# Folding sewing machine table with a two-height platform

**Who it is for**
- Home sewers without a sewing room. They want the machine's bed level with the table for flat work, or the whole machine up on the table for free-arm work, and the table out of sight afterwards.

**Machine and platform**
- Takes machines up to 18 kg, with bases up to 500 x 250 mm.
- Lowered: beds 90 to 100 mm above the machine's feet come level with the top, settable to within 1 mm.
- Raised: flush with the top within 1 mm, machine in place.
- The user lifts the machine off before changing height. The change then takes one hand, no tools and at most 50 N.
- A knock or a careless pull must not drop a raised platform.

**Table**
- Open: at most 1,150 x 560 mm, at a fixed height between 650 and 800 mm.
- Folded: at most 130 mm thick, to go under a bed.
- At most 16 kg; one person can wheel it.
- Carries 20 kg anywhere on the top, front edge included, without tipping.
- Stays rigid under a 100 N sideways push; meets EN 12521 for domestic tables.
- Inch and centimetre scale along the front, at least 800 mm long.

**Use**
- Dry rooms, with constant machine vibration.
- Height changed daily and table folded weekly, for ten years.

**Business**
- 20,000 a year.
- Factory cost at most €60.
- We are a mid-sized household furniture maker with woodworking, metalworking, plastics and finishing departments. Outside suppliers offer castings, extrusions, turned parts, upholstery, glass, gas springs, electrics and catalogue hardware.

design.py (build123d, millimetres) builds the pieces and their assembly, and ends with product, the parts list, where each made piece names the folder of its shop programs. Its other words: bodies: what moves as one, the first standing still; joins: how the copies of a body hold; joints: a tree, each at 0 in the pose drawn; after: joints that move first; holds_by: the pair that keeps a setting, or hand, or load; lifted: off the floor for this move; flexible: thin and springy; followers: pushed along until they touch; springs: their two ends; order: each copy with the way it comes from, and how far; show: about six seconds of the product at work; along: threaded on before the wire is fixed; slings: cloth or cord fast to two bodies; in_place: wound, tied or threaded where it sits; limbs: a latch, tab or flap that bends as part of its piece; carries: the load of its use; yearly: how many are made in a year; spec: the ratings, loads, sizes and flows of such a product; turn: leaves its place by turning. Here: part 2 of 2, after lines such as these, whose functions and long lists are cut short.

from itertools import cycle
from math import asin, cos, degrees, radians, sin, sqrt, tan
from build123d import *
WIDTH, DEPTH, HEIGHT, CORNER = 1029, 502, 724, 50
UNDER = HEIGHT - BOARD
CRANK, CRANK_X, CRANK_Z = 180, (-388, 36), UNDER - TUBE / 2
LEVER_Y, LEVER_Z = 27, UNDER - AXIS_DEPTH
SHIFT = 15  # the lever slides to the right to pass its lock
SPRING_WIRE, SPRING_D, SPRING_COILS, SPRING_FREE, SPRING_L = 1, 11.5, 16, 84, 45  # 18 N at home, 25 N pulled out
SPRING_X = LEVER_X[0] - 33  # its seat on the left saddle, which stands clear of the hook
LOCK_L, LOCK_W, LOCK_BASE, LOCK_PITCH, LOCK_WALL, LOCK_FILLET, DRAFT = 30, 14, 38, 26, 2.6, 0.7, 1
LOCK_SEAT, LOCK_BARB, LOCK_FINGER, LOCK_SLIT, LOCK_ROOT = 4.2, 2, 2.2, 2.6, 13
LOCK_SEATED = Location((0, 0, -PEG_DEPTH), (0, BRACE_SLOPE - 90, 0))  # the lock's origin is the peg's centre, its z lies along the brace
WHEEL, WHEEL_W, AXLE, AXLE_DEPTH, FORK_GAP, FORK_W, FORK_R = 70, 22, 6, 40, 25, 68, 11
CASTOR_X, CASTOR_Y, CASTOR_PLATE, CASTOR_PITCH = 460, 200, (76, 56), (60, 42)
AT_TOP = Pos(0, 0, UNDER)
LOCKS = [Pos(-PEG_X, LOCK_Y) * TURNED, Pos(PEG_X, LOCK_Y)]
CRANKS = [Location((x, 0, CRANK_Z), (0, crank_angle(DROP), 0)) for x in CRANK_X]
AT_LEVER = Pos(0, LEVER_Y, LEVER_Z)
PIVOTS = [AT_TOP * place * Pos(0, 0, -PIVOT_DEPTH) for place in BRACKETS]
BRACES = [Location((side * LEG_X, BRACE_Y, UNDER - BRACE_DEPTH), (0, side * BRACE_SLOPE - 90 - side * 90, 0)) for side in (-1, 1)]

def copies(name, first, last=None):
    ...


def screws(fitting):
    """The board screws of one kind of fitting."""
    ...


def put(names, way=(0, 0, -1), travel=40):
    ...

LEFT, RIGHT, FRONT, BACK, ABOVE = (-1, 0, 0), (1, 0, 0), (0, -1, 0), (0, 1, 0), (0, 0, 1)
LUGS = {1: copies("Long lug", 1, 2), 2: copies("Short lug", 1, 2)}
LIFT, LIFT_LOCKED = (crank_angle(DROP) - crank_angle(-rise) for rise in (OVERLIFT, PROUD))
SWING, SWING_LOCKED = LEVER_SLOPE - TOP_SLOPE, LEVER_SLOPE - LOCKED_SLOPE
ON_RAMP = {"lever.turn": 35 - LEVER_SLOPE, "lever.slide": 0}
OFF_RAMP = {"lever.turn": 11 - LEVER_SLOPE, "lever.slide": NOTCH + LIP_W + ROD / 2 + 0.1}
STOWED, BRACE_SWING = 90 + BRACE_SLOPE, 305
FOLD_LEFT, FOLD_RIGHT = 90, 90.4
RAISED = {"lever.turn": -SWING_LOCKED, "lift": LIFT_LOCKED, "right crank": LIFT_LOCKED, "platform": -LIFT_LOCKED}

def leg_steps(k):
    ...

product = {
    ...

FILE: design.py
    "joins": [
        ["Edging-1", "Top-1", "glue"], ["Ruler-1", "Top-1", "glue"], ["Handle cap-1", "Lever-1", "press"],
        *[[f"Post-{k}", f"{tube}-{k}", "weld"] for k in (1, 2) for tube in ("Foot", "Head tube")],  # MIG fillets
        *[[name, f"Head tube-{k}", "weld"] for k in (1, 2) for name in LUGS[k]],
        *[[name, "Lever tube-1", "weld"] for name in ("Lever-1", "Lever tail-1")],
        *[[f"Crank bush-{k + 1}", ("Front rail-1", "Rear rail-1")[k // 2], "press"] for k in range(4)],
        *[[f"Tube plug-{k + 1}", ("Front rail-1", "Rear rail-1", "Head tube-1", "Foot-1", "Head tube-2", "Foot-2")[k // 2], "press"] for k in range(12)],
        *[[f"Glide-{k + 1}", f"Foot-{k // 2 + 1}", "snap"] for k in range(4)],
        *[[f"Push cap-{k}", f"Brace-{k}", "press"] for k in (1, 2)],
        *[[f"Cross pin-{k + 1}", ("Crank-1", "Crank-2", "Lever tail-1")[k // 2], "press"] for k in range(5)],
        *[[f"Chain-{k}", f"Eye bolt-{k}", "linked"] for k in (1, 2)],
    ],

    "joints": [
        # The lift's range is that of the 95 mm setting; chain links and eye nuts set its lower end between 81 and 114 mm
        {"name": "lift", "type": "hinge", "on": "frame", "moves": "left crank", "at": CRANKS[0].position, "axis": FRONT, "range": [0, LIFT]},
        {"name": "right crank", "type": "hinge", "on": "frame", "moves": "right crank", "at": CRANKS[1].position, "axis": FRONT, "range": [0, LIFT]},
        {"name": "platform", "type": "hinge", "on": "left crank", "moves": "platform", "at": (CRANKS[0] * Pos(CRANK, 0)).position, "axis": FRONT, "range": [-LIFT, 0]},
        # The catch holds the raised lever; lowered, it rests on its tail, and the spring holds it home against the right saddle
        {"name": "lever", "type": "turn-slide", "on": "frame", "moves": "lever", "at": AT_LEVER.position, "axis": RIGHT,
         "range": {"turn": [-SWING, 0], "slide": [0, SHIFT]}, "after": {"lever.slide": SHIFT, "lever.turn": -SWING}, "holds_by": ["Catch-1", "Lever-1"]},
        # Friction washers hold a folded leg; an open one is held by its brace
        {"name": "right leg", "type": "hinge", "on": "frame", "moves": "right leg", "at": PIVOTS[2].position, "axis": BACK, "range": [0, FOLD_RIGHT],
         "after": {**RAISED, "right brace": STOWED}, "lifted": True, "holds_by": ["Pivot washer-5", "Short lug-1"]},
        {"name": "left leg", "type": "hinge", "on": "frame", "moves": "left leg", "at": PIVOTS[0].position, "axis": FRONT, "range": [0, FOLD_LEFT],
         "after": {**RAISED, "right brace": STOWED, "left brace": STOWED, "right leg": FOLD_RIGHT}, "lifted": True, "holds_by": ["Pivot washer-1", "Long lug-1"]},
        *[{"name": f"{side} brace", "type": "hinge", "on": f"{side} leg", "moves": f"{side} brace", "at": BRACES[k - 1].position, "axis": axis,
           "range": [0, BRACE_SWING], "after": RAISED, "holds_by": [f"Brace lock-{k}", f"Brace-{k}"]} for k, side, axis in ((1, "left", BACK), (2, "right", FRONT))],
        *[{"name": name, "type": "hinge", "on": "frame", "moves": name, "at": (CASTOR_X, y, UNDER - AXLE_DEPTH), "axis": BACK}
          for name, y in (("front wheel", -CASTOR_Y), ("rear wheel", CASTOR_Y))],
    ],
    "followers": [{"joint": "lift", "between": ["Crank-1", "Lever tube-1"], "toward": -1},
                  {"joint": "right crank", "between": ["Crank-2", "Lever tube-1"], "toward": -1},
                  {"joint": "platform", "between": ["Saddle pad-3", "Crank-2"], "toward": -1},
                  *[{"joint": f"finger {k}", "between": [f"Brace lock-{k}", f"Brace-{k}"], "toward": -1} for k in (1, 2)]],
    "limbs": [{"name": f"finger {k}", "of": f"Brace lock-{k}", "box": [(-12, -LOCK_W, -9), (LOCK_ROOT - 1, LOCK_W, 0.2 - LOCK_BARB)],
               "at": (AT_TOP * LOCKS[k - 1] * LOCK_SEATED * Pos(LOCK_ROOT - 1, 0, -LOCK_SEAT - LOCK_FINGER / 2)).position,
               "axis": axis, "range": [0, 7]} for k, axis in ((1, BACK), (2, FRONT))],
    "springs": [{"copy": "Lever spring-1", "from": ["frame", (SPRING_X, LEVER_Y, LEVER_Z)], "to": ["lever", (SPRING_X - SPRING_L, LEVER_Y, LEVER_Z)]}],
    "slings": [["Chain-1", "frame", "platform"], ["Chain-2", "frame", "platform"]],

    "order": [
        put(["Top-1"]), put(["Edging-1"], ABOVE), put(["Ruler-1"], ABOVE),
        put(copies("Chain hanger", 1, 2)), put(screws("hangers")), put(["Catch-1"]), put(screws("catch")),
        put(copies("Eye nut", 1, 2), BACK), put(copies("Eye bolt", 1, 2)), put(copies("Brace lock", 1, 2)), put(screws("locks")),
        put(["Castor fork-1", "Castor wheel-1"]), put(["Castor fork-2", "Castor wheel-2"]), put(screws("castors"), travel=100),
        {"group": "left leg", "steps": leg_steps(1)}, put(["@left leg"], travel=100),
        {"group": "right leg", "steps": leg_steps(2)}, put(["@right leg"], travel=100),
        put(screws("brackets"), travel=100),
        *[{"put": [f"Brace-{k}"], "turn": {"at": BRACES[k - 1].position, "axis": axis, "angle": STOWED}, "from": FRONT, "travel": 60}
          for k, axis in ((1, BACK), (2, FRONT))], put(copies("Wave washer", 1, 2), BACK), put(copies("Push cap", 1, 2), BACK),
        {"group": "platform", "steps": [
            put(["Platform-1"]), put(["Left hook-1", "Right hook-1"]), put(screws("hooks")), put(copies("Saddle pad", 1, 4)),
            put(copies("Chain screw", 1, 2), BACK), put(copies("Clamp nut", 1, 2), FRONT)]},
        {"group": "carriage", "steps": [
            put(["Front rail-1"]), put(copies("Crank bush", 1, 2), BACK), put(copies("Crank", 1, 2), BACK),
            {"group": "rear rail", "steps": [put(["Rear rail-1"]), put(copies("Crank bush", 3, 4), FRONT)]}, put(["@rear rail"], BACK),
            put(copies("Cross pin", 1, 4), -CRANKS[0].z_axis.direction),
            put(["Tube plug-1", "Tube plug-3"], LEFT), put(["Tube plug-2", "Tube plug-4"], RIGHT),
            put(["@platform"], ABOVE, 150), put(copies("Saddle", 1, 4)), put(copies("Saddle screw", 1, 8))]},
        put(["@carriage"], travel=250), put(screws("rails"), travel=150),
        {"group": "lever", "steps": [
            put(["Lever tube-1"]), put(["Lever-1"], RIGHT), put(["Lever tail-1"], LEFT),
            put(["Lever spring-1"], LEFT, 80),  # the spring flexes round the tail's bend
            {"put": ["Spring seat-1"], "along": "Lever tail-1"}, put(["Cross pin-5"]), put(["Handle cap-1"], LEFT)]},
        put(["@lever"], (0, -1, -1), 250), {"put": copies("Saddle", 5, 6), "path": [(0, 0, -25), (0, -80, 0)]}, put(screws("lever"), travel=150),
        # Each wire eye is opened, takes its chain's top link and is squeezed shut; the chosen link slips over the screw
        {"put": copies("Chain", 1, 2), "in_place": "opened"}, put(copies("Chain nut", 1, 2), FRONT, 20),
    ],

    "show": [{"move": move, "seconds": seconds} for move, seconds in (
        (ON_RAMP, 0.5), (OFF_RAMP, 0.5), ({"lever.turn": -SWING}, 0.3), ({"lever.slide": 0}, 0.2), ({"lever.turn": -SWING_LOCKED}, 0.3),
        ({"left brace": STOWED, "right brace": STOWED}, 0.6), ({"right leg": FOLD_RIGHT}, 0.7), ({"left leg": FOLD_LEFT}, 0.7),
        ({"left leg": 0}, 0.6), ({"right leg": 0}, 0.6), ({"left brace": 0, "right brace": 0}, 0.5),
        ({"lever.turn": -SWING}, 0.2), ({"lever.slide": SHIFT}, 0.3), (OFF_RAMP, 0.3), (ON_RAMP, 0.4), ({"lever.turn": 0}, 0.4))],
    "carries": [{"on": ["Platform-1"], "newtons": 200}, {"on": ["Top-1"], "newtons": 230}],
    "spec": {"size": [WIDTH, DEPTH, HEIGHT], "grams": 13500,
             "loads": [{"on": "Platform-1", "newtons": 200}, {"on": "Top-1", "newtons": 230}]},
}
